Hello,

We rent production equipment to cable and panel workshops. We would like to add a bowl-fed wire stripping and crimping machine to our fleet, 150 a year. A seated operator pushes a wire end in. The machine strips it, brings it together with a loose, pre-insulated terminal and crimps the two.

It should have a 35 mm stroke and press with 30 kN where the crimp closes, take wire from AWG 32 to 14 and strip 2 to 7 mm. We need 2,500 pieces an hour. The first terminal is a 6.3 mm push-on type. Its sleeve is 6 mm in diameter and 10.5 long, its neck 3.6 wide and 4 long, and its receptacle 7.4 wide, 7.5 long and 3 high. Other terminals will follow, so the dies must be changeable. Hirers must be able to correct the crimp height by 0.8 mm each way, in steps of 0.1 mm or finer, with the covers on.

The machines work indoors, change hands every few weeks and are seldom treated gently. To suit our vans and our customers' aisles, everything together should stay within 1,300 mm wide, 700 deep, 1,700 high and 200 kg. The operator needs knee room 380 mm wide, 200 deep and 550 high, with the wire going in 750 to 950 mm above the floor.

Workshops have 220 V single phase, of which we can count on 1.8 kW, and compressed air at 0.5 to 0.6 MPa. A stop button or a power cut must halt the press at once, and fingers must be kept out of the die.

The builder is a sheet-metal and machining shop. For this number it will not have moulds or casting patterns made. Its deburring drum takes parts up to 300 mm; larger ones don't fit.

Kind regards

## Design

**One piece in 1.44 seconds**

2,500 pieces an hour leave 3,600 / 2,500 = 1.44 s for each, including the operator's hand. In that time the machine must grip, cut, pull, clear the blades, insert and crimp. The heavy load case is the crimp, 30 kN at the bottom of the stroke. Everything else is a matter of tens or hundreds of newtons, so I give the press a motor and the small moves air cylinders.

**A crank for the press**

An air cylinder could also drive the ram. At 0.5 MPa, 30 kN needs 60,000 mm² of piston, a bore of 276 mm. The whole head is only 226 mm wide inside. A crank with 17.5 mm throw gives the 35 mm stroke and is strongest where the crimp closes.

A connecting rod of four throws would lift crank, gearbox and motor by 70 mm. Instead, a bronze block on the crank pin slides in a window in the ram. The window is 94 mm wide. The 44 mm block travels 17.5 mm each way, which leaves 7.5 mm at each end, more than the window's R6.5 corners.

The motor stands upright on a 10:1 worm reducer. Lying sideways it would reach 390 mm from the crank, 160 mm past the table's right edge at chest height.

**Torque in the last half millimetre**

The crank passes the last 0.5 mm of stroke in 13.7°. There, 30 kN acts on a lever of 17.5 × sin 13.7° = 4.15 mm, which takes 125 N m. With a friction coefficient of 0.08, pin and block add 30 kN × 0.08 × 32 mm = 77 N m.

The 1.5 kW motor gives 10.2 × 10 × 0.85 = 86.7 N m at the crank, and about 190 at its peak. The first moment of the squeeze is therefore slightly above the motor's peak, but the energy suffices: 33 J are needed and 190 N m × 0.24 rad gives 46 J. The rotor's inertia bridges the difference. At mid-stroke the press has only 190 / 0.0175 = 11 kN, so full force belongs to the end of the stroke.

**Shaft, bearings and ram**

The pin overhangs. Its load acts 35 mm ahead of the front bearing, and the bearings stand 70.5 mm apart, so the front one carries 30 × 105.5 / 70.5 = 45 kN. I choose spherical roller bearings, a 22210 in front and a 22206 behind. Only the front one locates the shaft; the rear one floats 1 mm each way.

The 30 mm pin bends with 30 kN × 14.5 mm / 2,650 mm³ = 164 MPa at the collar. The pin stands partly outside the 50 mm journal, on a collar 8 mm thick. That and the R2 fillet raise the stress to an estimated 700 MPa, so the 42CrMo4 shaft is induction hardened at pin, collar and front seat, fillets included. The ram is 42CrMo4 too. It is ground front and back, and runs with 0.06 mm play between a cast-iron way plate and two cast-iron gibs.

**A frame from four plates**

A cast C frame would need patterns. I join two 25 mm side plates with two cross plates, all of aluminium 6061-T6. The ram stands off centre, so the left plate takes 149.5 / 251 of the load, 17.9 kN. Its lower arm is 51 mm deep and sees 17.9 kN × 45 mm / 10,840 mm³ = 74 MPa at the throat, against a yield of about 275. The throat is rounded R22. Over millions of crimps that is 37 MPa each way, or 56 with a notch factor of 1.5, against some 80 that the alloy bears at this mean stress. Steel side plates would add about 31 kg and bring the machine to about 211 kg, over the 200 kg allowed.

Eight 12 mm dowels, in holes reamed through the screwed frame, keep the plates in place. The price is that the four plates remain a numbered set: a damaged one can't be swapped alone.

**The bowl gets its own stand**

Left of the press the table has 227 mm free, and the bowl with its return pan and guard is 336 mm across. It also shakes. So it stands beside the table, on telescopic posts with 50 mm of height adjustment.

Three banks of leaf springs, leaning 20°, carry the bowl over a heavy iron base, and a magnet drives them. A second, smaller spring drive carries the straight track. Both run near resonance and must be tuned at assembly.

**Terminals crosswise, one at a time**

Terminals leave the spiral lengthwise. A floor banked 15° slides them against a selector edge, which stops the sleeve while the receptacle swings under it. Those that don't hang there drop back into the pan. From the outlet's level end to the nest beside the die a rail lies 4.3 mm above the floor: one 3 mm receptacle passes, two stacked do not.

At the nest a claw drops 10 mm over the neck and carries the terminal 40 mm to the anvil. Its cylinders give 25 N down and 39 N across at 0.5 MPa, for a load of a few grams and a slide of about 0.2 kg.

**Strip in front of the die, then move the blades away**

A separate stripping station would make the operator place each wire twice, or the gripper move it sideways as well. I strip on the crimp axis and draw the stripper 40 mm aside before insertion. At 300 mm/s, stopping its roughly 2.3 kg within 10 mm takes 10 N; the cylinder has 118 N.

A cam moves 15 mm to close each blade by 5 mm. Its cylinder pulls with 206 N, so each blade gets 206 × 3 / 2 = 309 N before friction, which may take more than half.

Two hardened jaws hold the wire with 90 N each. Their teeth interleave and centre it, and flat pads clamp thin wire that the teeth would kink. The carriage goes 10 mm back to pull the slug off and then forward to a stop screw, with at least 118 N. I estimate a strip pull of 35 N.

**Dies and crimp height**

Two pairs of O1 tool steel dies crimp conductor barrel and sleeve in one stroke. The anvils float 0.3 mm each way until the punches have centred them, because the dies have only 0.1 mm a side. A dial on an M18 × 1 thread sits between stem and punch holder. It moves the punches 1 mm each way at 0.05 mm a tick, and is reached below the head cover.

**What the shop makes**

At 150 a year the table, stand and covers are laser cut, folded and powder coated, with the table and stand welded. Plates, slides and carriages are milled; shaft, stem and dial are turned. The bowl is spun, rolled and welded from stainless steel. The funnel under the blades is printed in PA12. Large flat plates get their edges broken on the mill. Folded sheets over 300 mm are brushed as flat blanks, which remains handwork.

Motor, reducer, bearings, ball rails, cylinders, gripper, casters and electrics are bought, all but the interface board in the control box.

**Leads, air and stopping**

Most mains parts sit on a chassis behind the knee panel, reached through the rear door. Most press leads and the air supply pass through one 46 mm hole under the back of the press. From the valve bank in front of it, 4 mm tubes run to the cylinders. Leads to the stand hang in a loop between glands, so that shaking doesn't reach the terminals. The stop button removes the motor's torque, closes its spring-applied brake and dumps the air.

**Building and servicing**

The head is built on its front plate: bearing, shaft, way plate, block, ram, gibs. Reducer and rear plate slide on from behind, then the side plates close the frame. The bolster arrives with nest, gripper and stripper already on it, and the motor goes in after it.

Before a change of dies, the fitter opens the die's guard (not in the model yet) while its lock has current, then pulls the mains plug and keeps it by him until the punches have been turned over by hand; the stop button alone could be released by anyone. After a change of dies, the fitter leaves the scrap funnel off and the anvil screw loose, presses the stop button and holds the brake's lever up. He then turns the punches down over the anvils by a hexagon behind the rear cover's plug, and tightens the screw.

**Check against the brief**

- Force and stroke: 35 mm met. 30 kN is to be tested: by calculation the press gives it over the last 0.5 mm only, with the rotor's help. Fatigue of the shaft's fillets and the reducer's life under these peaks are to be tested too.
- AWG 32 to 14: to be tested at both ends, above all the blade force on thick PVC and the feeding of AWG 32 through the guard. The dies drawn suit a 2 mm² terminal, about AWG 14; thin wire needs smaller terminals, whose dies are still to be designed.
- Strip length: met, 1 to 8 mm.
- 2,500 an hour: missed. Even with stripper and finger, and transfer and grip, moving in pairs, a cycle takes about 1.7 s, before any time for valves or the operator. That allows 3,600 / 1.7 = about 2,100 an hour at most, so before the 150 are ordered, the moves must get faster within the 1.8 kW or the buyer must agree to a lower rate. The bowl's rate is also unproved, and terminals may turn or jam at its outlet, whose edges must be corrected in trials before release.
- Crimp height: met, 1 mm each way in 0.05 mm steps, with the covers on and the guard, once fitted, swung open.
- Changeable dies: met for punches and anvils, as one M6 screw holds each pair. Another terminal may also need its own selector and guide parts.
- Size: met, about 1,170 × 604 × 1,500 mm with the lamp, and 664 deep if the casters point outward.
- Mass: not shown yet. The specification is 180 kg, my estimate by pieces, to be weighed. The guard will take part of the 20 kg left, so it must be on the scales too; above 200 kg, the 5 mm table top must get thinner.
- Knee room: 430 × 236 × 608 mm, met. The front casters stand 524 mm apart, so that two that point inward still leave 380 mm at the floor; at 502 mm apart they would leave only 360.
- Wire height: met, 835 mm.
- Frequent moves: at each new site the stand must be levelled and set to the track again, with a gap of 2 mm. Rough handling is an open point: the sprung bowl and track still need transport locks, and then a trial in a van.
- No moulds or patterns: met, with the cast-iron pieces cut from stock and the funnel printed.
- 220 V and air: 220 V is met with parts for 230 V, as the motor runs from an inverter with single-phase input. The forces above are for 0.5 MPa at the cylinders; the losses in valves and tubes must still be taken off, above all for the blades.
- 1.8 kW: to be tested. The motor would draw more if it ran at full load without pause.
- Stopping: to be tested, with the button and with a power cut, since the springs close the brake in both cases; I estimate 50° of crank, at most 15 mm of ram travel.
- Fingers out of the die: missed. The die is open, and before any machine goes out to a hirer the builder must fit a hinged guard that keeps fingers from die, blades and jaws and lets the crimped terminal out. It opens, also for the height dial, only once all of these and the ram stand, and its switch goes in series with the stop button. The model still lacks this guard, with its lock and switch, the faster moves, the transport locks and the dies for thin wire.

design.py (build123d, millimetres) builds the pieces and their assembly, and ends with product, the parts list, where each made piece names the folder of its shop programs. Its other words: bodies: what moves as one, the first standing still; joins: how the copies of a body hold; joints: a tree, each at 0 in the pose drawn; stops: copies that meet at the end of a range; loops: pins that close a linkage; couples: gears, screws, belts and cables; springs: their two ends; cables: drawn only; order: each copy with the way it comes from, and how far; show: about six seconds of the product at work; along: threaded on before the wire is fixed; yearly: how many are made in a year; spec: the ratings, loads, sizes and flows of such a product; drives: what moves each axis; tools: tool points with their payload; unit: two parts of one bought reducer or screw; tolerances: datums, sizes and fits that matter, by piece. Part 1 of 6:

FILE: design.py
"""Bowl-fed wire stripping and crimping machine: 3 t, 35 mm stroke, AWG 32 to 14."""

import math

from build123d import *


RIGHT, LEFT, BACK, FRONT, UP, DOWN = (1, 0, 0), (-1, 0, 0), (0, 1, 0), (0, -1, 0), (0, 0, 1), (0, 0, -1)
ADD, CUT, KEEP = Mode.ADD, Mode.SUBTRACT, Mode.INTERSECT


def both(half, middle=0):
    return middle - half, middle + half


def grid(us, vs):
    return [(u, v) for u in us for v in vs]


def polar(radius, degrees):
    return radius * math.cos(math.radians(degrees)), radius * math.sin(math.radians(degrees))


def tan(degrees):
    return math.tan(math.radians(degrees))


# ------------------------------------------------------------------ sizes: standard parts
PITCH = {3: 0.5, 4: 0.7, 5: 0.8, 6: 1, 8: 1.25, 10: 1.5, 12: 1.75}
CLEARANCE = {3: 3.4, 4: 4.5, 5: 5.5, 6: 6.6, 8: 9, 10: 11, 12: 13.5}
COUNTERBORE = {3: 6.5, 4: 8, 5: 10, 6: 11, 8: 15, 10: 18}
CAP_HEAD = {3: 5.5, 4: 7, 5: 8.5, 6: 10, 8: 13, 10: 16}
HEX_KEY = {3: 2.5, 4: 3, 5: 4, 6: 5, 8: 6, 10: 8}
SPANNER = {4: 7, 5: 8, 6: 10, 8: 13, 10: 16, 12: 18, 16: 24}
BOLT_HEAD = {8: 5.3, 10: 6.4}
NUT_HEIGHT = {4: 3.2, 5: 4.7, 6: 5.2, 8: 6.8, 10: 8.4, 12: 10.8}
CLINCH = {3: (4.2, 6.3, 1.5), 4: (5.4, 7.9, 2), 5: (6.4, 8.7, 2)}  # hole, body, height
LEAD_IN = 0.5
PLAY = 0.04  # of machined slides and journals
TIGHT = 0.025  # of a ground m5 seat in its bearing
EDGE_BREAK = 0.3  # on cut edges that a hand meets: milled on flat plates, brushed on blanks that are folded or rolled

# ------------------------------------------------------------------ sizes: table, about the floor under its middle
TABLE_W, TABLE_D, TABLE_H, CORNER_R = 576, 596, 700, 30
SMALL_GROMMET, GLAND_THREAD, GLAND_PITCH = 16, 16, 1.5
SKIN_T, DECK_T, TOP_T, TOP_W, TOP_D = 1.2, 3, 5, 586, 600
LEG_Z, DECK_Z = 78, TABLE_H - TOP_T - DECK_T
KNEE_W, KNEE_Y, KNEE_Z, KNEE_R = 430, -62, 608, 2
WALL_X, WALL_Y = TABLE_W / 2 - SKIN_T, TABLE_D / 2 - SKIN_T
CASTERS = grid(both(262), both(261))  # two that point inward leave 380 between them for the feet
CASTER_SWIVELS = (60, 0, 155, 180)
TOP_SCREWS = grid(both(268), both(230))
DOOR_W, DOOR_LAP, DOOR_Z = 360, 20, (90, 685)
DOOR_SCREWS = grid(both(DOOR_W / 2 + DOOR_LAP / 2), (115, 387, 660))
CHASSIS_W, CHASSIS_T, CHASSIS_Y, CHASSIS_Z = 350, 2, -40, (200, 610)
DIN_RAIL_Z, DIN_RAIL_L, DIN_RAIL_H = (555, 425), 320, 7.5  # EN 60715 rail 35 x 7.5
DIN_RAIL_SCREWS = grid(both(152), DIN_RAIL_Z)
INVERTER_AT, RESISTOR_AT, EARTH_AT = (90, 285), (-110, 285), (-20, 230)
INVERTER_SCREWS = grid(both(45, INVERTER_AT[0]), both(69, INVERTER_AT[1]))
RESISTOR_SCREWS = grid([RESISTOR_AT[0]], both(62, RESISTOR_AT[1]))
CHASSIS_NUTS = DIN_RAIL_SCREWS + INVERTER_SCREWS + RESISTOR_SCREWS + [EARTH_AT]
DOOR_EARTH_AT = (-140, 230)
STOP_BUTTON_AT, MAIN_SWITCH_AT, REGULATOR_AT, FAN_AT, AIR_HOLE_AT = (-110, 640), (150, 600), (200, 440), (130, 200), (120, 440)  # right wall
MAIN_SWITCH_SCREWS = grid(both(18, MAIN_SWITCH_AT[0]), both(18, MAIN_SWITCH_AT[1]))
REGULATOR_SCREWS = grid(both(14, REGULATOR_AT[0]), [REGULATOR_AT[1]])
FAN_SCREWS = grid(both(41.25, FAN_AT[0]), both(41.25, FAN_AT[1]))  # 92 mm fan
DUMP_VALVE_AT = (40, AIR_HOLE_AT[1])  # inside the right wall
DUMP_VALVE_SCREWS = grid(both(14, DUMP_VALVE_AT[0]), [DUMP_VALVE_AT[1]])
MAINS_GLAND_AT, PLUG_AT, PLUG_R, FEEDER_HOLE_AT, FEEDER_HOLE_D = (-130, 240), (40, 240), 18, (-200, 90), 30
TOP_GLANDS = grid([-240], (165, 130))  # grip the stand's supply and signal cables

# ------------------------------------------------------------------ sizes: press frame, about the point where the wire is crimped
RAM_X, RAM_Y, WIRE_Z = 63, -30, 835
DIE = Pos(RAM_X, RAM_Y, WIRE_Z)
TABLE_LEVEL = TABLE_H - WIRE_Z
BASE_X, BASE_Y, BASE_Z = (-129, 177), (-88, 275), (TABLE_LEVEL, TABLE_LEVEL + 20)
FRAME_X, SIDE_T = (-114, 162), 25
INSIDE_X = FRAME_X[0] + SIDE_T, FRAME_X[1] - SIDE_T
SIDE_MIDDLES = FRAME_X[0] + SIDE_T / 2, FRAME_X[1] - SIDE_T / 2
FOOT_Y, BROW_Y, SPINE_Y = -75, -48.5, 260
THROAT_Y, THROAT_R, LEAD_HOLE_AT, LEAD_HOLE_D = 45, 22, (150, -10), 30
BED = -54
BOLSTER_Y, BOLSTER_Z = (-87, 60), (BED - 24, BED)
KEEL_Y, KEEL_Z = -36, BED - 34  # the bolster is deeper from here back
ARM_Z = BED - 10  # the side plates' lower arms rise into the bolster: 51 deep; the left one takes 18 of the 30 kN
BOLSTER_SCREWS, BOLSTER_DOWELS = grid(SIDE_MIDDLES, (-38, -8)), grid(SIDE_MIDDLES, [-62])  # where the arms hardly bend
BOLSTER_DOWEL_D, TOOL_DOWEL_D, SHORT_DOWEL_L, TOOL_SCREW_SEAT = 10, 6, 20, BED - 17
TOOL_DOWEL_SLIP = TOOL_DOWEL_D + 0.03  # reamed, in the pieces that lift off their dowels
COLUMN_SCREWS = grid(SIDE_MIDDLES, (130, 235))
PRESS_BOLTS = grid((-70, 118), (-70, 255))
CABLE_HOLE_AT, CABLE_HOLE_D = (24, 235), 46
SCRAP_AT, SCRAP_D, SCRAP_T, SCRAP_H = (0, -22), 110, 2, 22.5
TAB_W, TAB_L = 26, 40  # the cup is drawn out by it
FUNNEL_Y, FUNNEL_W, FUNNEL_TOP, FUNNEL_BACK, FUNNEL_T, FUNNEL_FOOT_T = (-27.5, -11.3), (12, 34), -20.5, -5, 1.5, 3
SCRAP_CHUTE, CHUTE_D, FUNNEL_SCREW_AT = (0, sum(FUNNEL_Y) / 2), 20, (23, sum(FUNNEL_Y) / 2)  # under the blades
MANIFOLD_AT, VALVE_PITCH, VALVES = (24, 150), 19, 7
MANIFOLD_SCREWS = grid(both(76, MANIFOLD_AT[0]), [MANIFOLD_AT[1]])

# ------------------------------------------------------------------ sizes: press head, about the crank's axis over the ram's
CRANK_Z = 275
HEAD = DIE * Pos(0, 0, CRANK_Z)
THROW = 17.5
HEAD_Z, COVER_T = (-78, 71), 1.5
RAM_W, RAM_T, RAM_Z, OIL_HOLE_AT = 116, 32, (-32, 64), (0, 2)
BLOCK_W, BLOCK_T, CRANK_PIN_D = 44, 26, 30
YOKE_W, YOKE_DEPTH, YOKE_R = 94, 27, 6.5
WAY_Y, WAY_W, WAY_H, GIB_LIP, GIB_LAP = (RAM_T / 2, 26), 160, 132, 10, 12
RAM_PLAY = 0.06  # front to back, of the ground ram between way plate and gibs
GIB_SCREW_X, GIB_SCREW_Z = 69, (-42, 0, 42)
GIB_SCREWS = grid(both(GIB_SCREW_X), GIB_SCREW_Z)
FRONT_PLATE_Y, REAR_PLATE_Y = (WAY_Y[1], 66), (94, 123)
FRONT_BEARING, REAR_BEARING = (50, 90, 23), (30, 62, 20)  # 22210 and 22206: bore, outside, width
REAR_BEARING_Y, FLOAT = 98, 1  # only the front bearing locates the shaft: the rear outer ring and the worm wheel float both ways
PLATE_MIDDLES = sum(FRONT_PLATE_Y) / 2, sum(REAR_PLATE_Y) / 2
PLATE_SCREW_Z, PLATE_DOWEL_Z, DOWEL_D, DOWEL_L = (-60, 58), (-21, 21), 12, 45
DOWEL_OVER, DOWEL_HOLE_D = 0.015, DOWEL_D - 0.01  # the m6 pin, and its tight hole, reamed through side and cross plate together
PLATE_SCREWS, PLATE_DOWELS = grid(PLATE_MIDDLES, PLATE_SCREW_Z), grid(PLATE_MIDDLES, PLATE_DOWEL_Z)
COLLAR_D, PIN_ROOT_R, SEAT_ROOT_R, STEP_ROOT_R, SHAFT_WAIST_D = 70, 2, 1, 0.5, 36
SHAFT_NUT_D, SHAFT_NUT_FACE_D, SHAFT_NUT_W = 70, 61, 11  # size KM 10
SPACER_Y, SPACER_BORE, SPACER_D = (FRONT_PLATE_Y[0] + FRONT_BEARING[2], 81), FRONT_BEARING[0] + 0.1, 58  # keeps the nut's thread away from the bending at the bearing
# Size 063 worm reducer: 25 bore with an 8 key, 80 spigot, M8 on a 95 circle
WORM_CENTRES, WORM_RATIO, OUTPUT_D, OUTPUT_L, OUTPUT_SPIGOT = 63, 10, 25, 112, 80
REDUCER_Y, REDUCER_HALF, REDUCER_TOP = 175, 52, 95
REDUCER_SCREWS = [polar(95 / 2, a) for a in (45, 135, 225, 315)]
KEY_W, KEY_H, KEY_L, KEY_SEAT = 8, 7, 56, 4  # DIN 6885 AB
SHAFT_END = REDUCER_Y + OUTPUT_L / 2 + FLOAT
KEY_Y, WASHER_T = SHAFT_END + 2.8 - KEY_L / 2, 2.5
# IEC 90 B5 motor flange: 200 outside, 130 spigot, 165 bolt circle, shaft 24 x 50
FLANGE_D, FLANGE_T, SPIGOT_D, MOTOR_SHAFT_D, MOTOR_SHAFT_L = 200, 12, 130, 24, 50
FLANGE_BOLTS = [polar(165 / 2, a) for a in (45, 135, 225, 315)]
MOTOR_W, MOTOR_L, FIN_Z, COWL_Z = 172, 295, (50, 206), (206, 250)
REDUCER = HEAD * Pos(0, REDUCER_Y, 0)
MOTOR = REDUCER * Pos(WORM_CENTRES, 0, REDUCER_TOP)
FLAG_T, FLAG_R, TOP_SWITCH_AT = 3, 50, (0, 40)
WRENCH_HOLE_D, COVER_GAP_X, COVER_GAP_Y, COVER_FLOOR_Y = 26, (-73, 104), 216, 160  # the rear cover closes round the reducer
OIL_PLUG_AT = (-30, 27)
COVER_FRONT_SCREWS = grid(SIDE_MIDDLES, [-41])
COVER_TOP_SCREWS = grid(SIDE_MIDDLES, [15])
REAR_COVER_SCREWS = grid(SIDE_MIDDLES, (-55, 50))
NOTICE_AT, NOTICE_W, NOTICE_H, NOTICE_T = (4, 10), 112, 90, 1
GUIDE_W, GUIDE_Y, GUIDE_Z = 100, (-52, 60), (HEAD_Z[0] - 12, HEAD_Z[0])
GUIDE_SCREWS, GUIDE_DOWELS = grid(both(40), [PLATE_MIDDLES[0]]), grid(both(25), [PLATE_MIDDLES[0]])
OILER_W, OILER_Y, OILER_Z, OILER_LID_T = 52, (-51, -29), (HEAD_Z[0], -58), 8
OILER_SCREWS = grid(both(20), [sum(OILER_Y) / 2])
BLOW_VALVE_AT = (10, -58)
BLOW_VALVE_SCREWS = grid(both(9, BLOW_VALVE_AT[0]), [BLOW_VALVE_AT[1]])

# ------------------------------------------------------------------ sizes: crimp tool, about the wire, ram at the top
STEM_D, STEM_THREAD, STEM_PITCH, STEM_ENGAGED, SPIGOT_Z = 20, 16, 1.5, 16, 92
HOLDER_W, HOLDER_T, HOLDER_Z, EAR_T = 38, 30, (50, 129), 20
DIAL_D, DIAL_H, DIAL_THREAD, DIAL_PITCH, DIAL_RANGE = 30, 12, 18, 1, 1  # sets the crimp height, so much each way
DIAL_TICKS, TICK_D, TICK_L, TICK_DEPTH = 20, 1.5, 4, 0.5  # 0.05 a tick
POST_AT, POST_D, POST_END = (22, 27), 16, 68
SET_BOLT_Z, GROOVE_D, PUNCH_SCREW_Z, ANVIL_SCREW_Z = 101, 13, 72, -31
DIE_W, DIE_T, PUNCH_Z, ANVIL_SEAT = 20, 5, (29, 85), -42
SLEEVE_CRIMP, BARREL_CRIMP, DIE_PLAY = (6, 4.6), (5, 3.2), 0.1  # width and height of the crimp on a 2 mm2 terminal
SLEEVE_D, SLEEVE_L, NECK_W, NECK_L, RECEPTACLE_W, RECEPTACLE_L, RECEPTACLE_H = 6, 10.5, 3.6, 4, 7.4, 7.5, 3  # a 6.3 push-on terminal
ANVIL_DIP = 0.5
FLOOR = ANVIL_DIP - SLEEVE_D / 2
LANE_Y = -DIE_T - 0.2, -DIE_T + SLEEVE_L + NECK_L + RECEPTACLE_L + 0.2
# From the bowl to the nest a rail lies over the receptacles: one passes under it, two do not, and its edge squares the sleeves' shoulders
RAIL_Y, RAIL_GAP, STRIP_T, STRIP_RANGE_Y = -DIE_T + SLEEVE_L + 0.2, 4.3, 1.5, 1
LANE_DROP, LANE_FLARE = 0.6, 2  # each lane starts lower and wider than the one before it ends
ANVIL_HOLDER_W, ANVIL_HOLDER_Y, PUNCH_ROOM = 40, (-11, 20), 16
ANVIL_FLOAT = 0.3  # each way: the punches centre the loose anvils, and their screw then clamps them
ANVIL_HOLDER_SCREWS, ANVIL_HOLDER_DOWELS = grid(both(11), [12]), grid(both(15), [1])
TRANSFER_STROKE = 40
PICK_X = -TRANSFER_STROKE
NEST_X, NEST_Y, SHELF_X, SHELF_Y = (-88, -ANVIL_HOLDER_W / 2), (-16, 20), PICK_X - 12, 27
NEST_STRIP_X, NEST_STRIP_SCREWS = (NEST_X[0], PICK_X - 5.5), grid((-74, -58), [22.5])
ROOF_X, ROOF_Z, ROOF_T, ROOF_SCREWS = (PICK_X - 6, -24), FLOOR + SLEEVE_D + 0.5, 2, grid((-41, -29), [-11])
CLAW_WAY_Y, CLAW_WAY_DEPTH = (5.5, 8.7), 4.5
CLIP_AT, PIPE_Y, PIPE_D, PIPE_WALL = (-46, -10), NEST_Y[0] - 3, 4, 0.5
PIPE_START, PIPE_BEND_R, PIPE_BOW_R, PIPE_BOW_Z, PIPE_TIP = (-60, -2), 10, 13, 30, 22  # blows down between the blades and the wire stop
NEST_SCREWS = grid((-76, -62), [4])
DETENT_AT, DETENT_THREAD, DETENT_L, DETENT_BALL, DETENT_RISE = (PICK_X + 3.8, 0), 8, 16, 5, 1.5  # under the roof it stops the sleeve at the pick place
NEST_SENSOR_AT, NEST_SENSOR_PITCH, SENSOR_ROOM_Z = (PICK_X - 1, 13), 0.5, FLOOR - 12

# ------------------------------------------------------------------ sizes: terminal transfer, about the wire
FINGER_STROKE = 10
UPRIGHT_X, UPRIGHT_Y, UPRIGHT_TOP = (-83, 29), (48, BOLSTER_Y[1]), 88
UPRIGHT_SCREWS = grid((-68, 14), [sum(UPRIGHT_Y) / 2])
SLIDE_X, SLIDE_Y, SLIDE_Z, SLIDE_TABLE = (-83, -8), (28, UPRIGHT_Y[0]), (-52, -14), -6
SLIDE_SCREWS = grid((-72, -19), [-24])
SHUTTLE_W, SHUTTLE_Z, SHUTTLE_STEP_Y = 22, (FLOOR + 0.2, FLOOR + RECEPTACLE_H), 24
ARM_W, ARM_Y, ARM_FOOT, ARM_TOP = 24, (30, 46), SHUTTLE_Z[1] + 4.5, 52
ARM_SCREWS = grid(both(6, PICK_X), [40])
LIFTER_W, LIFTER_Y, LIFTER_Z, LIFTER_SUNK = 24, (18, ARM_Y[0]), (21, ARM_TOP), 3.5
FINGER_Z = both(2, SHUTTLE_Z[1] + 2.3 + FINGER_STROKE)
CLAW_W, CLAW_Y, CLAW_L, CLAW_SLOT, CLAW_MOUTH, CLAW_LEAD = 10.4, (6.2, 7.8), 6.8, NECK_W + 0.6, 9.4, 3.5  # gathers a neck from 2.9 each side
LIFTER_SCREWS = grid(both(8.5, PICK_X), [ARM_TOP - 6])
FINGER_SCREWS = grid(both(6, PICK_X), [25])

# ------------------------------------------------------------------ sizes: wire grip, about the wire
PULL, INSERT, INSERT_SPARE, JAW_STROKE = 10, 22, 3, 6  # the insertion brings the insulation's edge to the barrel; the cylinder has some stroke to spare
MGN9, MGN12 = (9, 6.5, 10, 20, 29, 15, 10, 3, 3.5), (12, 8, 13, 27, 45, 20, 20, 3.5, 4.5)  # rail width, height; block top, width, length; hole pitch across, along; depth of thread, of counterbore
GRIP_RAIL_X, GRIP_RAIL_Y, GRIP_RAIL_L, GRIP_BLOCK_Y = (-36, 118), -52, 70, -60
GRIP_RAIL_HOLES = (-30, -10, 10, 30)
GRIP_RAIL_SCREWS = grid(GRIP_RAIL_X, [GRIP_RAIL_Y + s for s in GRIP_RAIL_HOLES])
GRIP_BLOCK_SCREWS = [spot for x in GRIP_RAIL_X for spot in grid(both(MGN9[5] / 2, x), both(MGN9[6] / 2, GRIP_BLOCK_Y))]
CARRIAGE_Y, CARRIAGE_Z = (-92, -50), (BED + MGN9[2], -36)
GRIPPER_Y, GRIPPER_W, GRIPPER_D, GRIPPER_TOP, FINGER_TOP = -71, 64, 40, -14, -9
GRIPPER_SCREWS = grid(both(18), both(15, GRIPPER_Y))
JAW_L, JAW_W, JAW_FOOT, JAW_TOP, JAW_SPINE, JAW_HOLES = 31, 20, 5, 6, (13.5, 18), grid([24], both(6))
TOOTH_W, TOOTH_PITCH, JAW_HORNS = 4, 10, (7, 4)  # the teeth interleave; their V reaches so far below and above the wire
PAD_PROUD = 0.2  # flat pads face each other, proud of the V's roots: they clamp a thin wire before the teeth can kink it
VEE_ROOT, TEETH_END, TOOTH_GAP = JAW_STROKE + PAD_PROUD, JAW_L - 2 * TOOTH_PITCH - TOOTH_W, TOOTH_PITCH / 2 - TOOTH_W
WIRE_GUIDE_W, WIRE_GUIDE_T, WIRE_GUIDE_TOP = 40, 4, 10
WIRE_GUIDE_SCREWS = grid(both(13), [sum(CARRIAGE_Z) / 2])
INSERTER_W, INSERTER_Y = 40, (-78, -8)
INSERTER_AXIS = GRIP_RAIL_X[1], CARRIAGE_Z[1] + INSERTER_W / 2
INSERTER_SCREWS = [(GRIP_RAIL_X[1] - 15, -70), (GRIP_RAIL_X[1] + 15, -28)]
INSERT_STOP_AT, INSERT_STOP_L = (GRIP_RAIL_X[1] - 14, INSERTER_AXIS[1]), 30  # sets how deep the wire goes in

# ------------------------------------------------------------------ sizes: stripper, about the wire, drawn aside
CLEAR_STROKE, CAM_STROKE, BLADE_STROKE = 40, 15, 5
BLADE_X, BLADE_Y, BLADE_W, BLADE_T, BLADE_V, BLADE_BEVEL = CLEAR_STROKE, -22, 15, 0.8, 6, 30  # open, the horns still overlap by 2
HEAD_BODY_X, HEAD_BODY_Y, HEAD_BODY_Z, LUG_Z = (61, 137), (-35, 8), (21, 77), 6
SLIDER_X, SLIDER_W, SLIDER_Y, SLIDER_ARM = 71, 13, both(5, BLADE_Y), (11.5, 19)
BLADE_SCREW_Z, BLADE_SEATS = sum(SLIDER_ARM) / 2, (BLADE_Y - BLADE_T, BLADE_Y)
CAM_X, CAM_Z, DOG_T, DOG_Y, CAM_PIN_D = (70, 146), (31, 67), 12, -66, 5
CAM_PIN_L, CAM_PIN_OVER, CAM_PIN_HOLE_D, CAM_SLOT_W = 16, 0.012, CAM_PIN_D - 0.01, CAM_PIN_D + 0.1  # the m6 pin, its tight hole, and its slot, which stays as hardened
CAM_PINS = (SLIDER_X + SLIDER_W / 2, 57), (SLIDER_X + 1.5 * SLIDER_W, 39)
CAM_OIL_AT = (104, -31)
LID_X, LID_Y = (HEAD_BODY_X[0], 116), (HEAD_BODY_Y[0] - 6, HEAD_BODY_Y[0])
LID_SCREWS = grid((66, 110), (26, 72))
CUTTER_X, CUTTER_Y, CUTTER_Z = (66, 115), (LID_Y[0] - 32, LID_Y[0]), (14, 66)
CUTTER_AXIS = sum(CUTTER_Y) / 2, sum(CUTTER_Z) / 2
CUTTER_SCREWS = [(80, 59), (98, 21)]
DEPTH_SCREW_AT = CUTTER_AXIS[0], 58  # drawn with the blades closing fully; screwed in 0.4 for AWG 32, 3.5 for AWG 14
STRIP_LENGTH, STRIP_RANGE, STOP_T, STOP_SCREW_AT = 6, (1, 8), 6, (74, -7)
STOP_Y, WIRE_SENSOR_X, WIRE_SENSOR_T, WIRE_SENSOR_SCREW, FIBRE_AT = BLADE_Y + STRIP_LENGTH, (BLADE_X - 4, 60), 2, (51, 0), (57, 0)
BRACKET_X, BRACKET_Y, STOP_W = (63, 88), (-15, HEAD_BODY_Y[1]), 16
BRACKET_SCREWS = grid((68, 78), [3])
CLEAR_RAIL_AT, CLEAR_RAIL_L, CLEAR_BLOCK_X = (97.5, 49), 95, 117
CLEAR_RAIL_HOLES = (-37.5, -12.5, 12.5, 37.5)
CLEAR_RAIL_SCREWS = [(CLEAR_RAIL_AT[0] + s, CLEAR_RAIL_AT[1]) for s in CLEAR_RAIL_HOLES]
CLEAR_BLOCK_SCREWS = grid(both(MGN12[6] / 2, CLEAR_BLOCK_X), both(MGN12[5] / 2, CLEAR_RAIL_AT[1]))
BEAM_Y = HEAD_BODY_Y[1] + MGN12[2], 37
BEAM_SCREWS = grid((95, 127), [sum(BEAM_Y) / 2])
END_X, END_Y, END_Z = (181, 193), (-22, BEAM_Y[1]), (-5, 84)
END_SCREWS = grid([sum(BEAM_Y) / 2], (10, 66))
CLEARER_AXIS, CLEARER_W, CLEARER_L = (-3, 14), 36, 76
ROD_THREAD_X = HEAD_BODY_X[1] - 10, HEAD_BODY_X[1] + 8  # sets the blades on the wire's axis
CLEARER_SCREWS = [(CLEARER_AXIS[0] + s, CLEARER_AXIS[1] + s) for s in both(12.75)]

# ------------------------------------------------------------------ sizes: linear feeder, about the table top under the track
LINEAR_X, LANE_MIDDLE, LANE_W = -187, RAM_Y + sum(LANE_Y) / 2, LANE_Y[1] - LANE_Y[0]
LINEAR = Pos(LINEAR_X, LANE_MIDDLE, TABLE_H)
LINEAR_BASE, LINEAR_BASE_Z = (148, 120), (9, 27)
LINEAR_MOUNTS = grid(both(58), both(45))
BASE_NOTCH_W, BASE_NOTCH_D = 12, 6
LINEAR_W, LINEAR_FOOT_L, LINEAR_L, LINEAR_LEAN = 50, 132, 84, 15
LINEAR_FOOT_T, LINEAR_BODY_Z, LINEAR_TOP_Z = 12, (41, 62), (95, 113)
LINEAR_FOOT_SCREWS = grid(both(24), [0])
LINEAR_LEAF_W, LINEAR_LEAF_T, LINEAR_LEAF_SPAN, LINEAR_LEAF_HOLES, CLAMP_T = 40, 1.2, 54, 22, 4  # sized for about 110 Hz
LINEAR_MIDDLE_Z = 76
LINEAR_COVER_SCREWS = grid((-33, -3, 27), [50])
LINEAR_MAGNET_X, LINEAR_GAP, LINEAR_ARMATURE_T = -10, 0.8, 8
LINEAR_MAGNET_SCREWS = grid(both(24, LINEAR_MAGNET_X), [0])
LINEAR_ARMATURE_SCREWS = grid(both(10, LINEAR_MAGNET_X), [0])
TRACK_SHIM_X, TRACK_SHIM_T = (-52, 22), 1  # picked at assembly, to bring the track's floor over the nest's
BAR_X, BAR_W, BAR_Z = (-96, 142), 24, (LINEAR_TOP_Z[1] + TRACK_SHIM_T, 126)
BAR_SCREWS = grid((-42, 12), [0])
TRACK_GAP = 2  # bowl and track swing through 1 of it
TRACK_X, TRACK_Y = (-216, RAM_X + NEST_X[0] - TRACK_GAP - LINEAR_X), (-16, 19)
TRACK_FLOOR = WIRE_Z + FLOOR + LANE_DROP - TABLE_H
TRACK_TOP = TRACK_FLOOR + RAIL_GAP
TRACK_SCREWS = grid((-84, 55, 128), [0])
STRIP_SCREWS = grid(range(-190, 141, 110), [15])
SENSOR_POST_X, SENSOR_POST_Y, FORK_T, FORK_Z = (-98, -78), (24, 50), 14, (105, 155)
SENSOR_POST_SCREWS = grid([sum(SENSOR_POST_X) / 2], (30.5, 43.5))
FORK_SCREWS = grid((31, 43), [116])

# ------------------------------------------------------------------ sizes: bowl stand, about the floor under its middle
STAND_X, STAND_Y = -523, 78
STAND = Pos(STAND_X, STAND_Y, 0)
STAND_W, STAND_D, PLATE_T, LIP = 344, 444, 3, 18
SOLE_Z, TRAY_Z, SOLE_LIP_W = 62, 618, 250
FEET = grid(both(133), both(186))
CHANNEL_X, CHANNEL_D, CHANNEL_W, CHANNEL_T, OUTER_TOP, INNER_BOTTOM = 152, 232, 40, 2, 507, 130
CHANNEL_BOLTS, HEIGHT_RANGE = grid(both(65), (200, 360)), 50
TIE_W, TIE_Z, TIE_WALL, JACK_L, JACK_SLOT_Y = 40, (207, 237), 2, 420, (-80, 90)
CONTROLLER_X, CONTROLLER_Y, CONTROLLER_H = (-27, 48), (-178, -68), 188
CONTROLLER_SCREWS = grid(both(18, sum(CONTROLLER_X) / 2), [-140])
TRAY_GLANDS, TRAY_EARTH_AT = grid((60, 95), [170]), (-20, 190)

# ------------------------------------------------------------------ sizes: bowl feeder, about the tray under its axis
BOWL_R = 130
SWEEP_R, SWEEP_OFF = 124, 20  # the selector's edge, about a centre in front of the bowl's axis
OUTLET_R = SWEEP_R + SWEEP_OFF
BOWL_X, BOWL_Y = -525, RAM_Y + RAIL_Y + OUTLET_R
BOWL = Pos(BOWL_X, BOWL_Y, TRAY_Z)
MOUNT_R, MOUNT_ANGLES, MOUNT_SLOT = 88, (-160, -40, 80), 45
MOUNTS = [polar(MOUNT_R, a) for a in MOUNT_ANGLES]
CUP_D, CUP_H, MOUNT_D, MOUNT_Z = 44, 6, 32, (4, 21)
DRIVE_D, DRIVE_Z, STEP_D, STEP_Z, WELL_D, WELL_Z = 238, (MOUNT_Z[1], 51), 212, 61, 136, 36
CROWN_D, CROWN_Z = 210, (127, 160)
BANKS, BANK_R, BANK_LEAN, BANK_Z = (-95, 25, 145), 88, 20, 106
LEAF_W, LEAF_T, LEAF_SPAN, LEAF_END, LEAF_OUT, SHIM_T = 38, 1.5, 70, 10, 5, 1  # sized for about 85 Hz
PACK_T = 2 * LEAF_T + SHIM_T
SEAT_W, SEAT_H, SEAT_BACK, SEAT_SCREW, LEAF_HOLES = 26, 24, -28, -19, both(6)
MAGNET_GAP, ARMATURE_T, MAGNET_SHIM_T = 1, 12, 1  # the shim is picked to give the gap
MAGNET_SCREWS, ARMATURE_SCREWS = grid(both(50), [0]), grid(both(26), [0])
COIL_HOLE_AT = (0, 50)
SHROUD_T, SHROUD_TOP, SHROUD_GAP, SHROUD_SCREWS = 1, 125, 11, (42, 92)
BOWL_T, BOWL_TOP, PAN_R, PAN_KNEE, PAN_TOP = 1.5, 255, 165, 174, 206
PAN_FLOOR = CROWN_Z[1] + BOWL_T
CONE_R, CONE_H, HUB_D = 104, 15, 36  # the cone lifts out past the outlet
SPIRAL_W, SPIRAL_T, SPIRAL_PITCH, SPIRAL_TURNS, SPIRAL_END = 14, 2, 30, 2.17, 151
SPIRAL_START, SPIRAL_RISE = SPIRAL_END - 360 * SPIRAL_TURNS, SPIRAL_PITCH * SPIRAL_TURNS
PAN_SCREWS = [polar(70, bank + 60) for bank in BANKS]  # under the bowl's floor
RAMP_W, RAMP_L, RAMP_T = 11, 18, 0.5
# The outlet turns and sorts the terminals; its widths count outward from the selector's edge. They leave the spiral lengthwise on to a floor
# that is banked toward that edge. It stops the sleeve, and the receptacle swings in under it: they lie crosswise. Then the floor narrows to a
# ledge: those that hang under the selector stay, the rest drop into the pan. Last the floor twists level and comes back under the sleeves
OUTLET_FALL, OUTLET_BANK, OUTLET_T, OUTLET_FENCE, BRACE_T = 2, 15, 10, 5, 3
OUTLET_LANE, OUTLET_EDGE, BANK_W, DROP_R, GUTTER_W = (-12.2, 12.4), (-15.2, 19), 15, 152, 4  # the gutter at the back wall is level, for the cutter
LEDGE_W, LEDGE_ARC, TWIST_X, TWIST_DIP, FENCE_FLARE, FENCE_LEAD = 1, (246, 262), (20, 70), 2, 3.6, 24
SELECTOR_NOSE, NOSE_W = (138, 141), 2
OUTLET_BOTTOM = RAIL_GAP - OUTLET_T
OUTLET_END = LINEAR_X + TRACK_X[0] - TRACK_GAP - BOWL_X
OUTLET_Z = WIRE_Z + FLOOR + 2 * LANE_DROP - TRAY_Z + OUTLET_END * tan(OUTLET_FALL)
OUTLET_PLANE = Pos(0, -SWEEP_OFF, OUTLET_Z) * Rot(0, OUTLET_FALL, 0)
OUTLET = BOWL * OUTLET_PLANE
WALL_WINDOWS = ((SPIRAL_END, 217), (OUTLET_BOTTOM, 14)), ((217, 280), (OUTLET_BOTTOM, RAIL_GAP + STRIP_T + 0.2))  # heights over the outlet's plane
RETURN_ARC, RETURN_Z = (36, 76), (PAN_FLOOR, PAN_FLOOR + 16)  # the way back from the pan
GUARD_ARC, GUARD_Z = (-12, 212), (194, 252)
GATE_ARC, GATE_Z = (-58, -12), (236, 253)

# ------------------------------------------------------------------ sizes: control box, about the middle of its face
BOX_W, BOX_H, BOX_D, BOX_T, BOX_LIP, BOX_GAP = 128, 254, 116, 1.5, 18, 12
LID_PLAY = (0.6, 0.3)  # a side, in width and height, for the coat and the bends
BOX_AT = FRAME_X[1] + BOX_GAP + BOX_W / 2, BROW_Y - COVER_T, -52
BOX = HEAD * Pos(BOX_AT)
BOX_MOUNTS = grid((-20, 26), (-40, 38))  # about the crank's axis
BOX_SCREWS = grid(both(40), [12])
SCREEN_Z, BEZEL, GLASS, CUT_OUT = 29, (102, 148), (76, 114), (86, 126)
SCREEN_SCREWS = grid(both(36), both(68.5, SCREEN_Z))
BUTTONS, PILOTS = grid(both(44.5), [-72]), grid((-51, -38, 38, 51), [-98])
LAMP_AT, BOX_GLAND_AT = (48, 60), (-34, 80)
BOARD_W, BOARD_H, BOARD_T, BOARD_Z, STANDOFF_L = 100, 110, 1.6, -45, 10
BOARD_HOLES = grid(both(45), both(50))
BOARD_SOCKETS = {"J1": (-34, 12), "J2": (0, 44), "J3": (-36, -22), "J4": (36, -22), "J5": (-28, -46), "J6": (-14, -46), "J7": (14, -46), "J8": (28, -46), "J9": (36, 0)}
BOARD_SCREWS = [(x, z + BOARD_Z) for x, z in BOARD_HOLES]
GOOSENECK = [(51, 58, -172), (66, 48, -208), (110, 32, -236), (154, 12, -217), (170, -12, -170), (139, -34, -117), (67, -56, -85), (7, -64, -98)]
LAMP_TIP = (-55, -52, -131)  # the front comes off behind the lamp, and goes up


# ------------------------------------------------------------------ features
def at(way, level, spots):
    """Places on the face at level that looks along way; spots are in the two other axes."""
    k = [abs(v) for v in way].index(1)
    return [Plane(origin=(*spot[:k], level, *spot[k:]), z_dir=way).location for spot in spots]


def moved(spots, du, dv):
    return [(u + du, v + dv) for u, v in spots]


def block(xs, ys, zs, mode=ADD):
    with Locations((min(xs), min(ys), min(zs))):
        Box(*(abs(b - a) for a, b in (xs, ys, zs)), align=Align.MIN, mode=mode)


def outline(corners):
    """A closed sketch through corners (u, v) or (u, v, fillet radius)."""
    with BuildSketch(mode=Mode.PRIVATE) as sketch:
        with BuildLine():
            Polyline([corner[:2] for corner in corners], close=True)
        make_face()
        for u, v, *radius in corners:
            if radius:
                fillet(sketch.vertices().sort_by_distance((u, v, 0))[0], radius[0])
    return sketch.sketch


def rectangle(us, vs, *radius):
    return [(us[0], vs[0], *radius), (us[1], vs[0], *radius), (us[1], vs[1], *radius), (us[0], vs[1], *radius)]


def octagon(half, corner):
    return [p for a in (1, -1) for p in ((a * half, a * (corner - half)), (a * half, a * (half - corner)), (a * (half - corner), a * half), (a * (corner - half), a * half))]


def symmetric(half):
    """The corners of a right half, and their mirror image."""
    return [*half, *((-u, *rest) for u, *rest in reversed(half) if u)]


def slot(a, b, width):
    with BuildSketch(mode=Mode.PRIVATE) as sketch:
        SlotCenterPoint(((a[0] + b[0]) / 2, (a[1] + b[1]) / 2), b, width)
    return sketch.sketch


def sector(radii, degrees):
    with BuildSketch(mode=Mode.PRIVATE) as sketch:
        with BuildLine():
            inner, outer = (CenterArc((0, 0), r, degrees[0], degrees[1] - degrees[0]) for r in radii)
            Line(inner @ 0, outer @ 0)
            Line(inner @ 1, outer @ 1)
        make_face()
    return sketch.sketch


def folded(path, thickness, radius):
    """The section of a sheet whose outside follows path, turning left."""
    ways = [(Vector(b) - Vector(a)).normalized() for a, b in zip(path, path[1:])]
    inward = [Vector(-way.Y, way.X) * thickness for way in ways]
    shifts = [inward[0], *((a + b) / (1 + a.dot(b) / thickness**2) for a, b in zip(inward, inward[1:])), inward[-1]]
    inside = [(p[0] + s.X, p[1] + s.Y) for p, s in zip(path, shifts)]
    return [path[0], *((*p, radius + thickness) for p in path[1:-1]), path[-1], inside[-1], *((*p, radius) for p in inside[-2:0:-1]), inside[0]]


def prism(axis, limits, section, mode=ADD):
    """Extrudes a sketch, or a list of corners, between two levels of axis; the sketch lies in the two other axes."""
    plane = {"x": Plane.YZ.offset(min(limits)), "y": Plane.XZ.offset(-min(limits)), "z": Plane.XY.offset(min(limits))}[axis]
    sketch = outline(section) if isinstance(section, list) else section
    extrude(plane * sketch, abs(limits[1] - limits[0]), dir={"x": RIGHT, "y": BACK, "z": UP}[axis], mode=mode)


def turned(profile, places=(Location(),), mode=ADD):
    """Revolves (radius, height) corners about the axis of each place."""
    with BuildPart(mode=Mode.PRIVATE) as shape:
        revolve(Plane.XZ * outline(profile), Axis.Z)
    with Locations(*places):
        add(shape.part, mode=mode)


def rounds(places, d, length, mode=ADD):
    """Cylinders that stand on the places, or hang under them if length is negative."""
    with Locations(*places):
        Cylinder(d / 2, abs(length), align=(Align.CENTER, Align.CENTER, Align.MIN if length > 0 else Align.MAX), mode=mode)


def ring(bore, outside, heights, places=(Location(),), mode=ADD):
    turned(rectangle((bore / 2, outside / 2), heights), places, mode)


def hexagon(flats, heights, places=(Location(),), mode=ADD):
    with BuildPart(mode=Mode.PRIVATE) as shape:
        with BuildSketch(Plane.XY.offset(heights[0])):
            RegularPolygon(flats / 2, 6, major_radius=False)
        extrude(amount=heights[1] - heights[0])
    with Locations(*places):
        add(shape.part, mode=mode)


def drilled(places, d, depth):
    rounds(places, d, -depth, CUT)


def bored(places, d, depth):
    """A fitting hole with its lead-in."""
    turned([(0, 0), (d / 2 + LEAD_IN, 0), (d / 2, -LEAD_IN), (d / 2, -depth), (0, -depth)], places, CUT)


def tapped(places, size, depth, pitch=None):
    """A blind thread, drilled three pitches deeper."""
    pitch = pitch or PITCH[size]
    core, floor = round(size - pitch + 0.01, 1) / 2, -depth - 3 * pitch
    turned([(0, 0), (size / 2, 0), (size / 2, -depth), (core, -depth), (core, floor), (0, floor)], places, CUT)


def cleared(places, size, depth):
    drilled(places, CLEARANCE[size], depth)


def counterbored(places, size, depth, sunk):
    hole, head = CLEARANCE[size] / 2, COUNTERBORE[size] / 2
    turned([(0, 0), (head, 0), (head, -sunk), (hole, -sunk), (hole, -depth), (0, -depth)], places, CUT)


def countersunk(places, size, depth):
    hole, head = CLEARANCE[size] / 2, 1.12 * size
    turned([(0, 0), (head, 0), (hole, hole - head), (hole, -depth), (0, -depth)], places, CUT)


def tray(us, vs, floor, rim, thickness, axis="z"):
    """A sheet across axis with four lips, folded from floor to rim, and square reliefs at the corners."""
    relief = 3 * thickness
    for along, (a, b), (c, d) in (("y" if axis == "z" else "z", us, vs), ("x", vs, us)):
        path = [(a, rim), (a, floor), (b, floor), (b, rim)]
        section = folded(path if rim > floor else path[::-1], thickness, thickness)
        prism(along, (c + relief, d - relief), [(v, u, *r) for u, v, *r in section] if (axis, along) == ("y", "x") else section)


# ------------------------------------------------------------------ table
PRESS_ON_TABLE = moved(PRESS_BOLTS, RAM_X, RAM_Y)
CABLE_WAY = moved([CABLE_HOLE_AT], RAM_X, RAM_Y)
POST_ON_TABLE = moved(SENSOR_POST_SCREWS, LINEAR_X, LANE_MIDDLE)


def make_table_shell():
    x, y, wall = TABLE_W / 2, TABLE_D / 2, lambda spots: at(RIGHT, TABLE_W / 2, spots)
    with BuildPart() as shell:
        prism("z", (LEG_Z, DECK_Z + DECK_T), folded([(-DOOR_W / 2, y), (-x, y), (-x, -y), (x, -y), (x, y), (DOOR_W / 2, y)], SKIN_T, CORNER_R - SKIN_T))
        block(both(KNEE_W / 2), (-y, -WALL_Y), (LEG_Z, KNEE_Z), CUT)
        drilled(at(BACK, y, DOOR_SCREWS), CLINCH[4][0], SKIN_T)
        drilled(wall([STOP_BUTTON_AT]), 22.5, SKIN_T)
        drilled(wall([MAIN_SWITCH_AT]), 10, SKIN_T)
        drilled(wall([AIR_HOLE_AT]), SMALL_GROMMET, SKIN_T)
        cleared(wall(MAIN_SWITCH_SCREWS + REGULATOR_SCREWS + FAN_SCREWS + DUMP_VALVE_SCREWS), 4, SKIN_T)
        for dz in range(-30, 31, 10):
            prism("x", (WALL_X, x), slot((FAN_AT[0] - 28, FAN_AT[1] + dz), (FAN_AT[0] + 28, FAN_AT[1] + dz), 6), CUT)
    return shell.part


def make_knee_panel():
    x, y = KNEE_W / 2 + SKIN_T, KNEE_Y + SKIN_T
    with BuildPart() as panel:
        prism("z", (LEG_Z, DECK_Z), folded([(x, -WALL_Y), (x, y), (-x, y), (-x, -WALL_Y)], SKIN_T, KNEE_R))
    return panel.part


def make_table_floor():
    x, y, top = KNEE_W / 2 + SKIN_T, KNEE_Y + SKIN_T, LEG_Z + DECK_T
    with BuildPart() as floor:
        prism("z", (LEG_Z, top), rectangle(both(WALL_X), both(WALL_Y), CORNER_R - SKIN_T))
        prism("z", (LEG_Z, top), rectangle(both(x), (-TABLE_D, y), KNEE_R + SKIN_T), CUT)
        cleared(at(UP, top, CASTERS), 12, DECK_T)
        drilled(at(UP, top, [MAINS_GLAND_AT]), GLAND_THREAD + 0.5, DECK_T)
    return floor.part


def make_table_deck():
    levels = DECK_Z, DECK_Z + DECK_T
    with BuildPart() as deck:
        prism("z", levels, rectangle(both(WALL_X), both(WALL_Y), CORNER_R - SKIN_T))
        for xs, ys in ((-255, -40), (-40, 265)), ((-195, 195), (-265, -125)), ((20, 235), (-40, 160)):
            prism("z", levels, rectangle(xs, ys, 15), CUT)
        drilled(at(UP, levels[1], CABLE_WAY), CABLE_HOLE_D, DECK_T)
        drilled(at(UP, levels[1], CASTERS), 30, DECK_T)
        cleared(at(UP, levels[1], PRESS_ON_TABLE), 10, DECK_T)
        cleared(at(UP, levels[1], POST_ON_TABLE), 6, DECK_T)
        drilled(at(UP, levels[1], TOP_SCREWS), CLINCH[5][0], DECK_T)
        drilled(at(UP, levels[1], moved(LINEAR_MOUNTS, LINEAR_X, LANE_MIDDLE)[::2]), 8, DECK_T)
    return deck.part


def make_table_top():
    top = lambda spots: at(UP, TABLE_H, spots)
    with BuildPart() as plate:
        prism("z", (TABLE_H - TOP_T, TABLE_H), rectangle(both(TOP_W / 2), both(TOP_D / 2), CORNER_R))
        countersunk(top(TOP_SCREWS), 5, TOP_T)
        cleared(top(PRESS_ON_TABLE), 10, TOP_T)
        cleared(top(POST_ON_TABLE), 6, TOP_T)
        drilled(top(moved(LINEAR_MOUNTS, LINEAR_X, LANE_MIDDLE)), 5, TOP_T)
        drilled(top(CABLE_WAY), CABLE_HOLE_D, TOP_T)
        drilled(top([FEEDER_HOLE_AT]), FEEDER_HOLE_D, TOP_T)
        drilled(top(TOP_GLANDS), GLAND_THREAD, TOP_T)
    return plate.part


def make_rear_door():
    levels = TABLE_D / 2, TABLE_D / 2 + SKIN_T
    with BuildPart() as door:
        prism("y", levels, rectangle(both(DOOR_W / 2 + DOOR_LAP), DOOR_Z, 5))
        cleared(at(BACK, levels[1], DOOR_SCREWS + [DOOR_EARTH_AT]), 4, SKIN_T)
        for x, z in grid(both(60), range(470, 651, 15)):
            prism("y", levels, slot((x - 45, z), (x + 45, z), 6), CUT)
    return door.part


def make_chassis():
    x, foot = CHASSIS_W / 2, KNEE_Y + SKIN_T
    with BuildPart() as chassis:
        prism("z", CHASSIS_Z, folded([(x, foot), (x, CHASSIS_Y), (-x, CHASSIS_Y), (-x, foot)], CHASSIS_T, CHASSIS_T))
        drilled(at(BACK, CHASSIS_Y, CHASSIS_NUTS), CLINCH[4][0], CHASSIS_T)
    return chassis.part


# ------------------------------------------------------------------ press frame
def make_base_plate():
    depth = BASE_Z[1] - BASE_Z[0]
    with BuildPart() as plate:
        prism("z", BASE_Z, rectangle(BASE_X, BASE_Y, 4))
        counterbored(at(DOWN, BASE_Z[0], BOLSTER_SCREWS + COLUMN_SCREWS), 10, depth, 11)
        drilled(at(UP, BASE_Z[1], PRESS_BOLTS), 10, depth)
        drilled(at(UP, BASE_Z[1], MANIFOLD_SCREWS), 5, depth)
        drilled(at(UP, BASE_Z[1], [SCRAP_AT]), SCRAP_D, depth)
        drilled(at(UP, BASE_Z[1], [CABLE_HOLE_AT]), CABLE_HOLE_D + 6, depth)
    return plate.part


def side_plate(side):
    """A C plate of the frame: side 0 is the left one, 1 the right."""
    middle, outside, way = SIDE_MIDDLES[side], FRAME_X[side], (LEFT, RIGHT)[side]
    foot, arm, brow, top = BASE_Z[1], ARM_Z, CRANK_Z + HEAD_Z[0], CRANK_Z + HEAD_Z[1]
    own = lambda spots: [spot for spot in spots if spot[0] == middle]
    raised = lambda spots: moved(spots, 0, CRANK_Z)
    with BuildPart() as plate:
        prism("x", both(SIDE_T / 2, middle), [(FOOT_Y, foot), (SPINE_Y, foot), (SPINE_Y, top, 3), (BROW_Y, top, 3), (BROW_Y, brow), (THROAT_Y, brow, THROAT_R), (THROAT_Y, arm, THROAT_R), (FOOT_Y, arm)])
        counterbored(at(way, outside, raised(PLATE_SCREWS)), 10, SIDE_T, 11)
        bored(at(way, outside, raised(PLATE_DOWELS)), DOWEL_HOLE_D, SIDE_T)
        drilled(at(way, outside, [LEAD_HOLE_AT]), LEAD_HOLE_D, SIDE_T)
        cleared(at(DOWN, foot, own(BOLSTER_SCREWS)), 10, arm - foot)
        bored(at(UP, arm, own(BOLSTER_DOWELS)), BOLSTER_DOWEL_D, SHORT_DOWEL_L / 2 + 2)
        tapped(at(DOWN, foot, own(COLUMN_SCREWS)), 10, 25)
        tapped(at(FRONT, BROW_Y, raised(own(COVER_FRONT_SCREWS))), 5, 12)
        tapped(at(UP, top, own(COVER_TOP_SCREWS)), 5, 12)
        tapped(at(BACK, SPINE_Y, raised(own(REAR_COVER_SCREWS))), 5, 12)
        if side:
            tapped(at(way, outside, raised(BOX_MOUNTS)), 6, 15)
        else:
            tapped(at(way, outside, raised(BLOW_VALVE_SCREWS)), 3, 9)
            drilled(at(way, outside, raised([OIL_PLUG_AT])), 5, SIDE_T)  # the oil can's way to the gibs
    return plate.part


def make_left_side_plate():
    return side_plate(0)


def make_right_side_plate():
    return side_plate(1)

def make_bolster():
    left, right = INSIDE_X[0] + 1, INSIDE_X[1] - 1
    with BuildPart() as bolster:
        prism("z", BOLSTER_Z, rectangle(FRAME_X, BOLSTER_Y, 2))
        block((left, right), (KEEL_Y, BOLSTER_Y[1]), (KEEL_Z, BOLSTER_Z[0]))
        for xs in (FRAME_X[0] - 10, left), (right, FRAME_X[1] + 10):
            prism("z", (KEEL_Z, ARM_Z), rectangle(xs, (FOOT_Y - 5, BOLSTER_Y[1] + 10), 4.5), CUT)
            prism("z", (ARM_Z, BED), rectangle(xs, (THROAT_Y - THROAT_R - 1, BOLSTER_Y[1] + 10), 4.5), CUT)  # room for the throat's radius
        drilled(at(UP, BED, BOLSTER_SCREWS), 10, BED - ARM_Z)
        bored(at(DOWN, ARM_Z, BOLSTER_DOWELS), BOLSTER_DOWEL_D, BED - ARM_Z)
        bored(at(UP, BED, ANVIL_HOLDER_DOWELS), TOOL_DOWEL_D, SHORT_DOWEL_L / 2 + 2)
        counterbored(at(DOWN, KEEL_Z, ANVIL_HOLDER_SCREWS + NEST_SCREWS + UPRIGHT_SCREWS + BEAM_SCREWS), 6, BED - KEEL_Z, TOOL_SCREW_SEAT - KEEL_Z)
        tapped(at(UP, BED, GRIP_RAIL_SCREWS), 3, 7)
        tapped(at(UP, BED, [FUNNEL_SCREW_AT]), 4, 9)
        drilled(at(UP, BED, [SCRAP_CHUTE]), CHUTE_D, BED - KEEL_Z)
    return bolster.part


SCRAP_PATH, SPUN_R = [(0, 0), (SCRAP_D / 2 - 4, 0), (SCRAP_D / 2 - 1, SCRAP_H)], 5


def make_scrap_cup():
    with BuildPart() as cup:
        turned(folded(SCRAP_PATH, SCRAP_T, SPUN_R))
    return cup.part


def make_cup_tab():
    rim, levels = SCRAP_PATH[-1][0], (SCRAP_H - SCRAP_T, SCRAP_H)
    with BuildPart() as tab:
        prism("z", levels, rectangle(both(TAB_W / 2), (-rim - TAB_L, 0), 8))
        drilled(at(UP, SCRAP_H, [(0, 0)]), 2 * rim, SCRAP_T)
    return tab.part


def make_scrap_funnel():
    """Stands on the bolster under the blades; its high back keeps the blown slugs out of the die."""
    (low, high), (front, back), t = (width / 2 for width in FUNNEL_W), FUNNEL_Y, FUNNEL_T
    with BuildPart() as funnel:
        prism("y", FUNNEL_Y, symmetric([(low, BED), (high, FUNNEL_TOP)]))
        prism("y", (back - t, back), symmetric([(high, FUNNEL_TOP), (high, FUNNEL_BACK, 3)]))
        prism("z", (BED, BED + FUNNEL_FOOT_T), rectangle((-CHUTE_D / 2 - 3, FUNNEL_SCREW_AT[0] + 6), FUNNEL_Y, 3))
        prism("y", (front + t, back - t), symmetric([(low - t, BED), (high - t, FUNNEL_TOP)]), CUT)
        cleared(at(UP, BED + FUNNEL_FOOT_T, [FUNNEL_SCREW_AT]), 4, FUNNEL_FOOT_T)
    return funnel.part


def make_blow_pipe():
    """Lies in the plane y = 0."""
    (start, level), riser, r = PIPE_START, -2 * PIPE_BOW_R, PIPE_BEND_R
    with BuildPart() as pipe:
        with BuildLine(Plane.XZ):
            Line(PIPE_START, (riser - r, level))
            CenterArc((riser - r, level + r), r, -90, 90)
            Line((riser, level + r), (riser, PIPE_BOW_Z))
            CenterArc((-PIPE_BOW_R, PIPE_BOW_Z), PIPE_BOW_R, 180, -180)
            Line((0, PIPE_BOW_Z), (0, PIPE_TIP))
        with BuildSketch(Plane((start, 0, level), z_dir=RIGHT)):
            Circle(PIPE_D / 2)
            Circle(PIPE_D / 2 - PIPE_WALL, mode=CUT)
        sweep()
    return pipe.part


# ------------------------------------------------------------------ press head
def cross_plate(ys):
    """A plate between the side plates, screwed and dowelled at both ends."""
    block(INSIDE_X, ys, HEAD_Z)
    for way, end in (LEFT, INSIDE_X[0]), (RIGHT, INSIDE_X[1]):
        tapped(at(way, end, grid([sum(ys) / 2], PLATE_SCREW_Z)), 10, 24)
        bored(at(way, end, grid([sum(ys) / 2], PLATE_DOWEL_Z)), DOWEL_HOLE_D, DOWEL_L - SIDE_T + 6)


def make_front_plate():
    face = at(FRONT, FRONT_PLATE_Y[0], [(0, 0)])
    with BuildPart() as plate:
        cross_plate(FRONT_PLATE_Y)
        bored(face, FRONT_BEARING[1], FRONT_BEARING[2])
        drilled(face, FRONT_BEARING[1] - 8, FRONT_PLATE_Y[1] - FRONT_PLATE_Y[0])
        tapped(at(FRONT, FRONT_PLATE_Y[0], GIB_SCREWS), 8, 20)
        tapped(at(DOWN, HEAD_Z[0], GUIDE_SCREWS), 6, 15)
        bored(at(DOWN, HEAD_Z[0], GUIDE_DOWELS), TOOL_DOWEL_D, SHORT_DOWEL_L / 2 + 2)
    return plate.part


def make_rear_plate():
    face, depth = at(BACK, REAR_PLATE_Y[1], [(0, 0)]), REAR_PLATE_Y[1] - REAR_PLATE_Y[0]
    with BuildPart() as plate:
        cross_plate(REAR_PLATE_Y)
        bored(face, OUTPUT_SPIGOT, 4)
        bored(at(BACK, REAR_PLATE_Y[1] - 4, [(0, 0)]), REAR_BEARING[1], REAR_BEARING[2] + 2 * FLOAT)
        drilled(face, REAR_BEARING[1] - 6, depth)
        cleared(at(BACK, REAR_PLATE_Y[1], REDUCER_SCREWS), 8, depth)
    return plate.part


def make_way_plate():
    depth = WAY_Y[1] - WAY_Y[0]
    with BuildPart() as plate:
        prism("y", WAY_Y, rectangle(both(WAY_W / 2), both(WAY_H / 2), 3))
        drilled(at(FRONT, WAY_Y[0], [(0, 0)]), COLLAR_D + 2, depth)
        cleared(at(FRONT, WAY_Y[0], GIB_SCREWS), 8, depth)
    return plate.part


def make_gib():
    flank, cheek, face = RAM_W / 2 + PLAY, -RAM_T / 2 - RAM_PLAY, -RAM_T / 2 - GIB_LIP
    with BuildPart() as gib:
        prism("z", both(WAY_H / 2), [(flank, WAY_Y[0]), (flank, cheek), (RAM_W / 2 - GIB_LAP, cheek), (RAM_W / 2 - GIB_LAP, face), (WAY_W / 2, face), (WAY_W / 2, WAY_Y[0])])
        counterbored(at(FRONT, face, grid([GIB_SCREW_X], GIB_SCREW_Z)), 8, WAY_Y[0] - face, 9)
        drilled(at(FRONT, face, grid([RAM_W / 2 - GIB_LAP / 2], both(24))), 3, GIB_LIP)  # oil holes
    return gib.part


def make_ram():
    with BuildPart() as ram:
        block(both(RAM_W / 2), both(RAM_T / 2), RAM_Z)
        prism("y", (RAM_T / 2 - YOKE_DEPTH, RAM_T / 2), rectangle(both(YOKE_W / 2), both(BLOCK_W / 2, THROW), YOKE_R), CUT)
        tapped(at(DOWN, RAM_Z[0], [(0, 0)]), STEM_THREAD, STEM_ENGAGED + 3, STEM_PITCH)
        drilled(at(UP, RAM_Z[1], [OIL_HOLE_AT]), 3.4, RAM_Z[1] - THROW - BLOCK_W / 2)  # oil hole
    return ram.part


def make_slide_block():
    half = (BLOCK_W - PLAY) / 2
    with BuildPart() as slide:
        prism("y", both(BLOCK_T / 2), rectangle(both(half), both(half), 2))
        bored(at(BACK, BLOCK_T / 2, [(0, 0)]), CRANK_PIN_D, BLOCK_T)
        drilled(at(UP, half, [(0, 0)]), 3.4, half)  # oil hole
    return slide.part


COLLAR_Y, PIN_END = (WAY_Y[0] + 1, FRONT_PLATE_Y[0] - 1), RAM_T / 2 - YOKE_DEPTH + 1
SHAFT_THREAD_Y, SHAFT_BOLT = (SPACER_Y[1] - 3, SPACER_Y[1] + SHAFT_NUT_W + 1), (10, 23)
KEYWAY_Y = KEY_Y - (KEY_L - KEY_W) / 2, SHAFT_END + KEY_W


def shaft_profile():
    """From the reducer's end to the collar."""
    thread, seat, rear_seat, output = FRONT_BEARING[0] / 2, (FRONT_BEARING[0] + TIGHT) / 2, (REAR_BEARING[0] + TIGHT) / 2, (OUTPUT_D - PLAY / 2) / 2
    front, rear_end, seat_end, thread_end, c = FRONT_PLATE_Y[0], REAR_BEARING_Y + REAR_BEARING[2] - 1, SPACER_Y[0], SHAFT_THREAD_Y[1], LEAD_IN
    return [(0, SHAFT_END), (output - 1, SHAFT_END), (output, SHAFT_END - 1), (output, rear_end), (rear_seat - c, rear_end), (rear_seat, rear_end - c), (rear_seat, REAR_BEARING_Y), (SHAFT_WAIST_D / 2, REAR_BEARING_Y),
            (SHAFT_WAIST_D / 2, thread_end + 1, SEAT_ROOT_R), (thread - 2, thread_end + 1), (thread, thread_end - 1), (thread, seat_end), (seat, seat_end - c), (seat, front, SEAT_ROOT_R), (seat + 4, front), (seat + 4, COLLAR_Y[1], STEP_ROOT_R),
            (COLLAR_D / 2, COLLAR_Y[1]), (COLLAR_D / 2, COLLAR_Y[0]), (0, COLLAR_Y[0])]
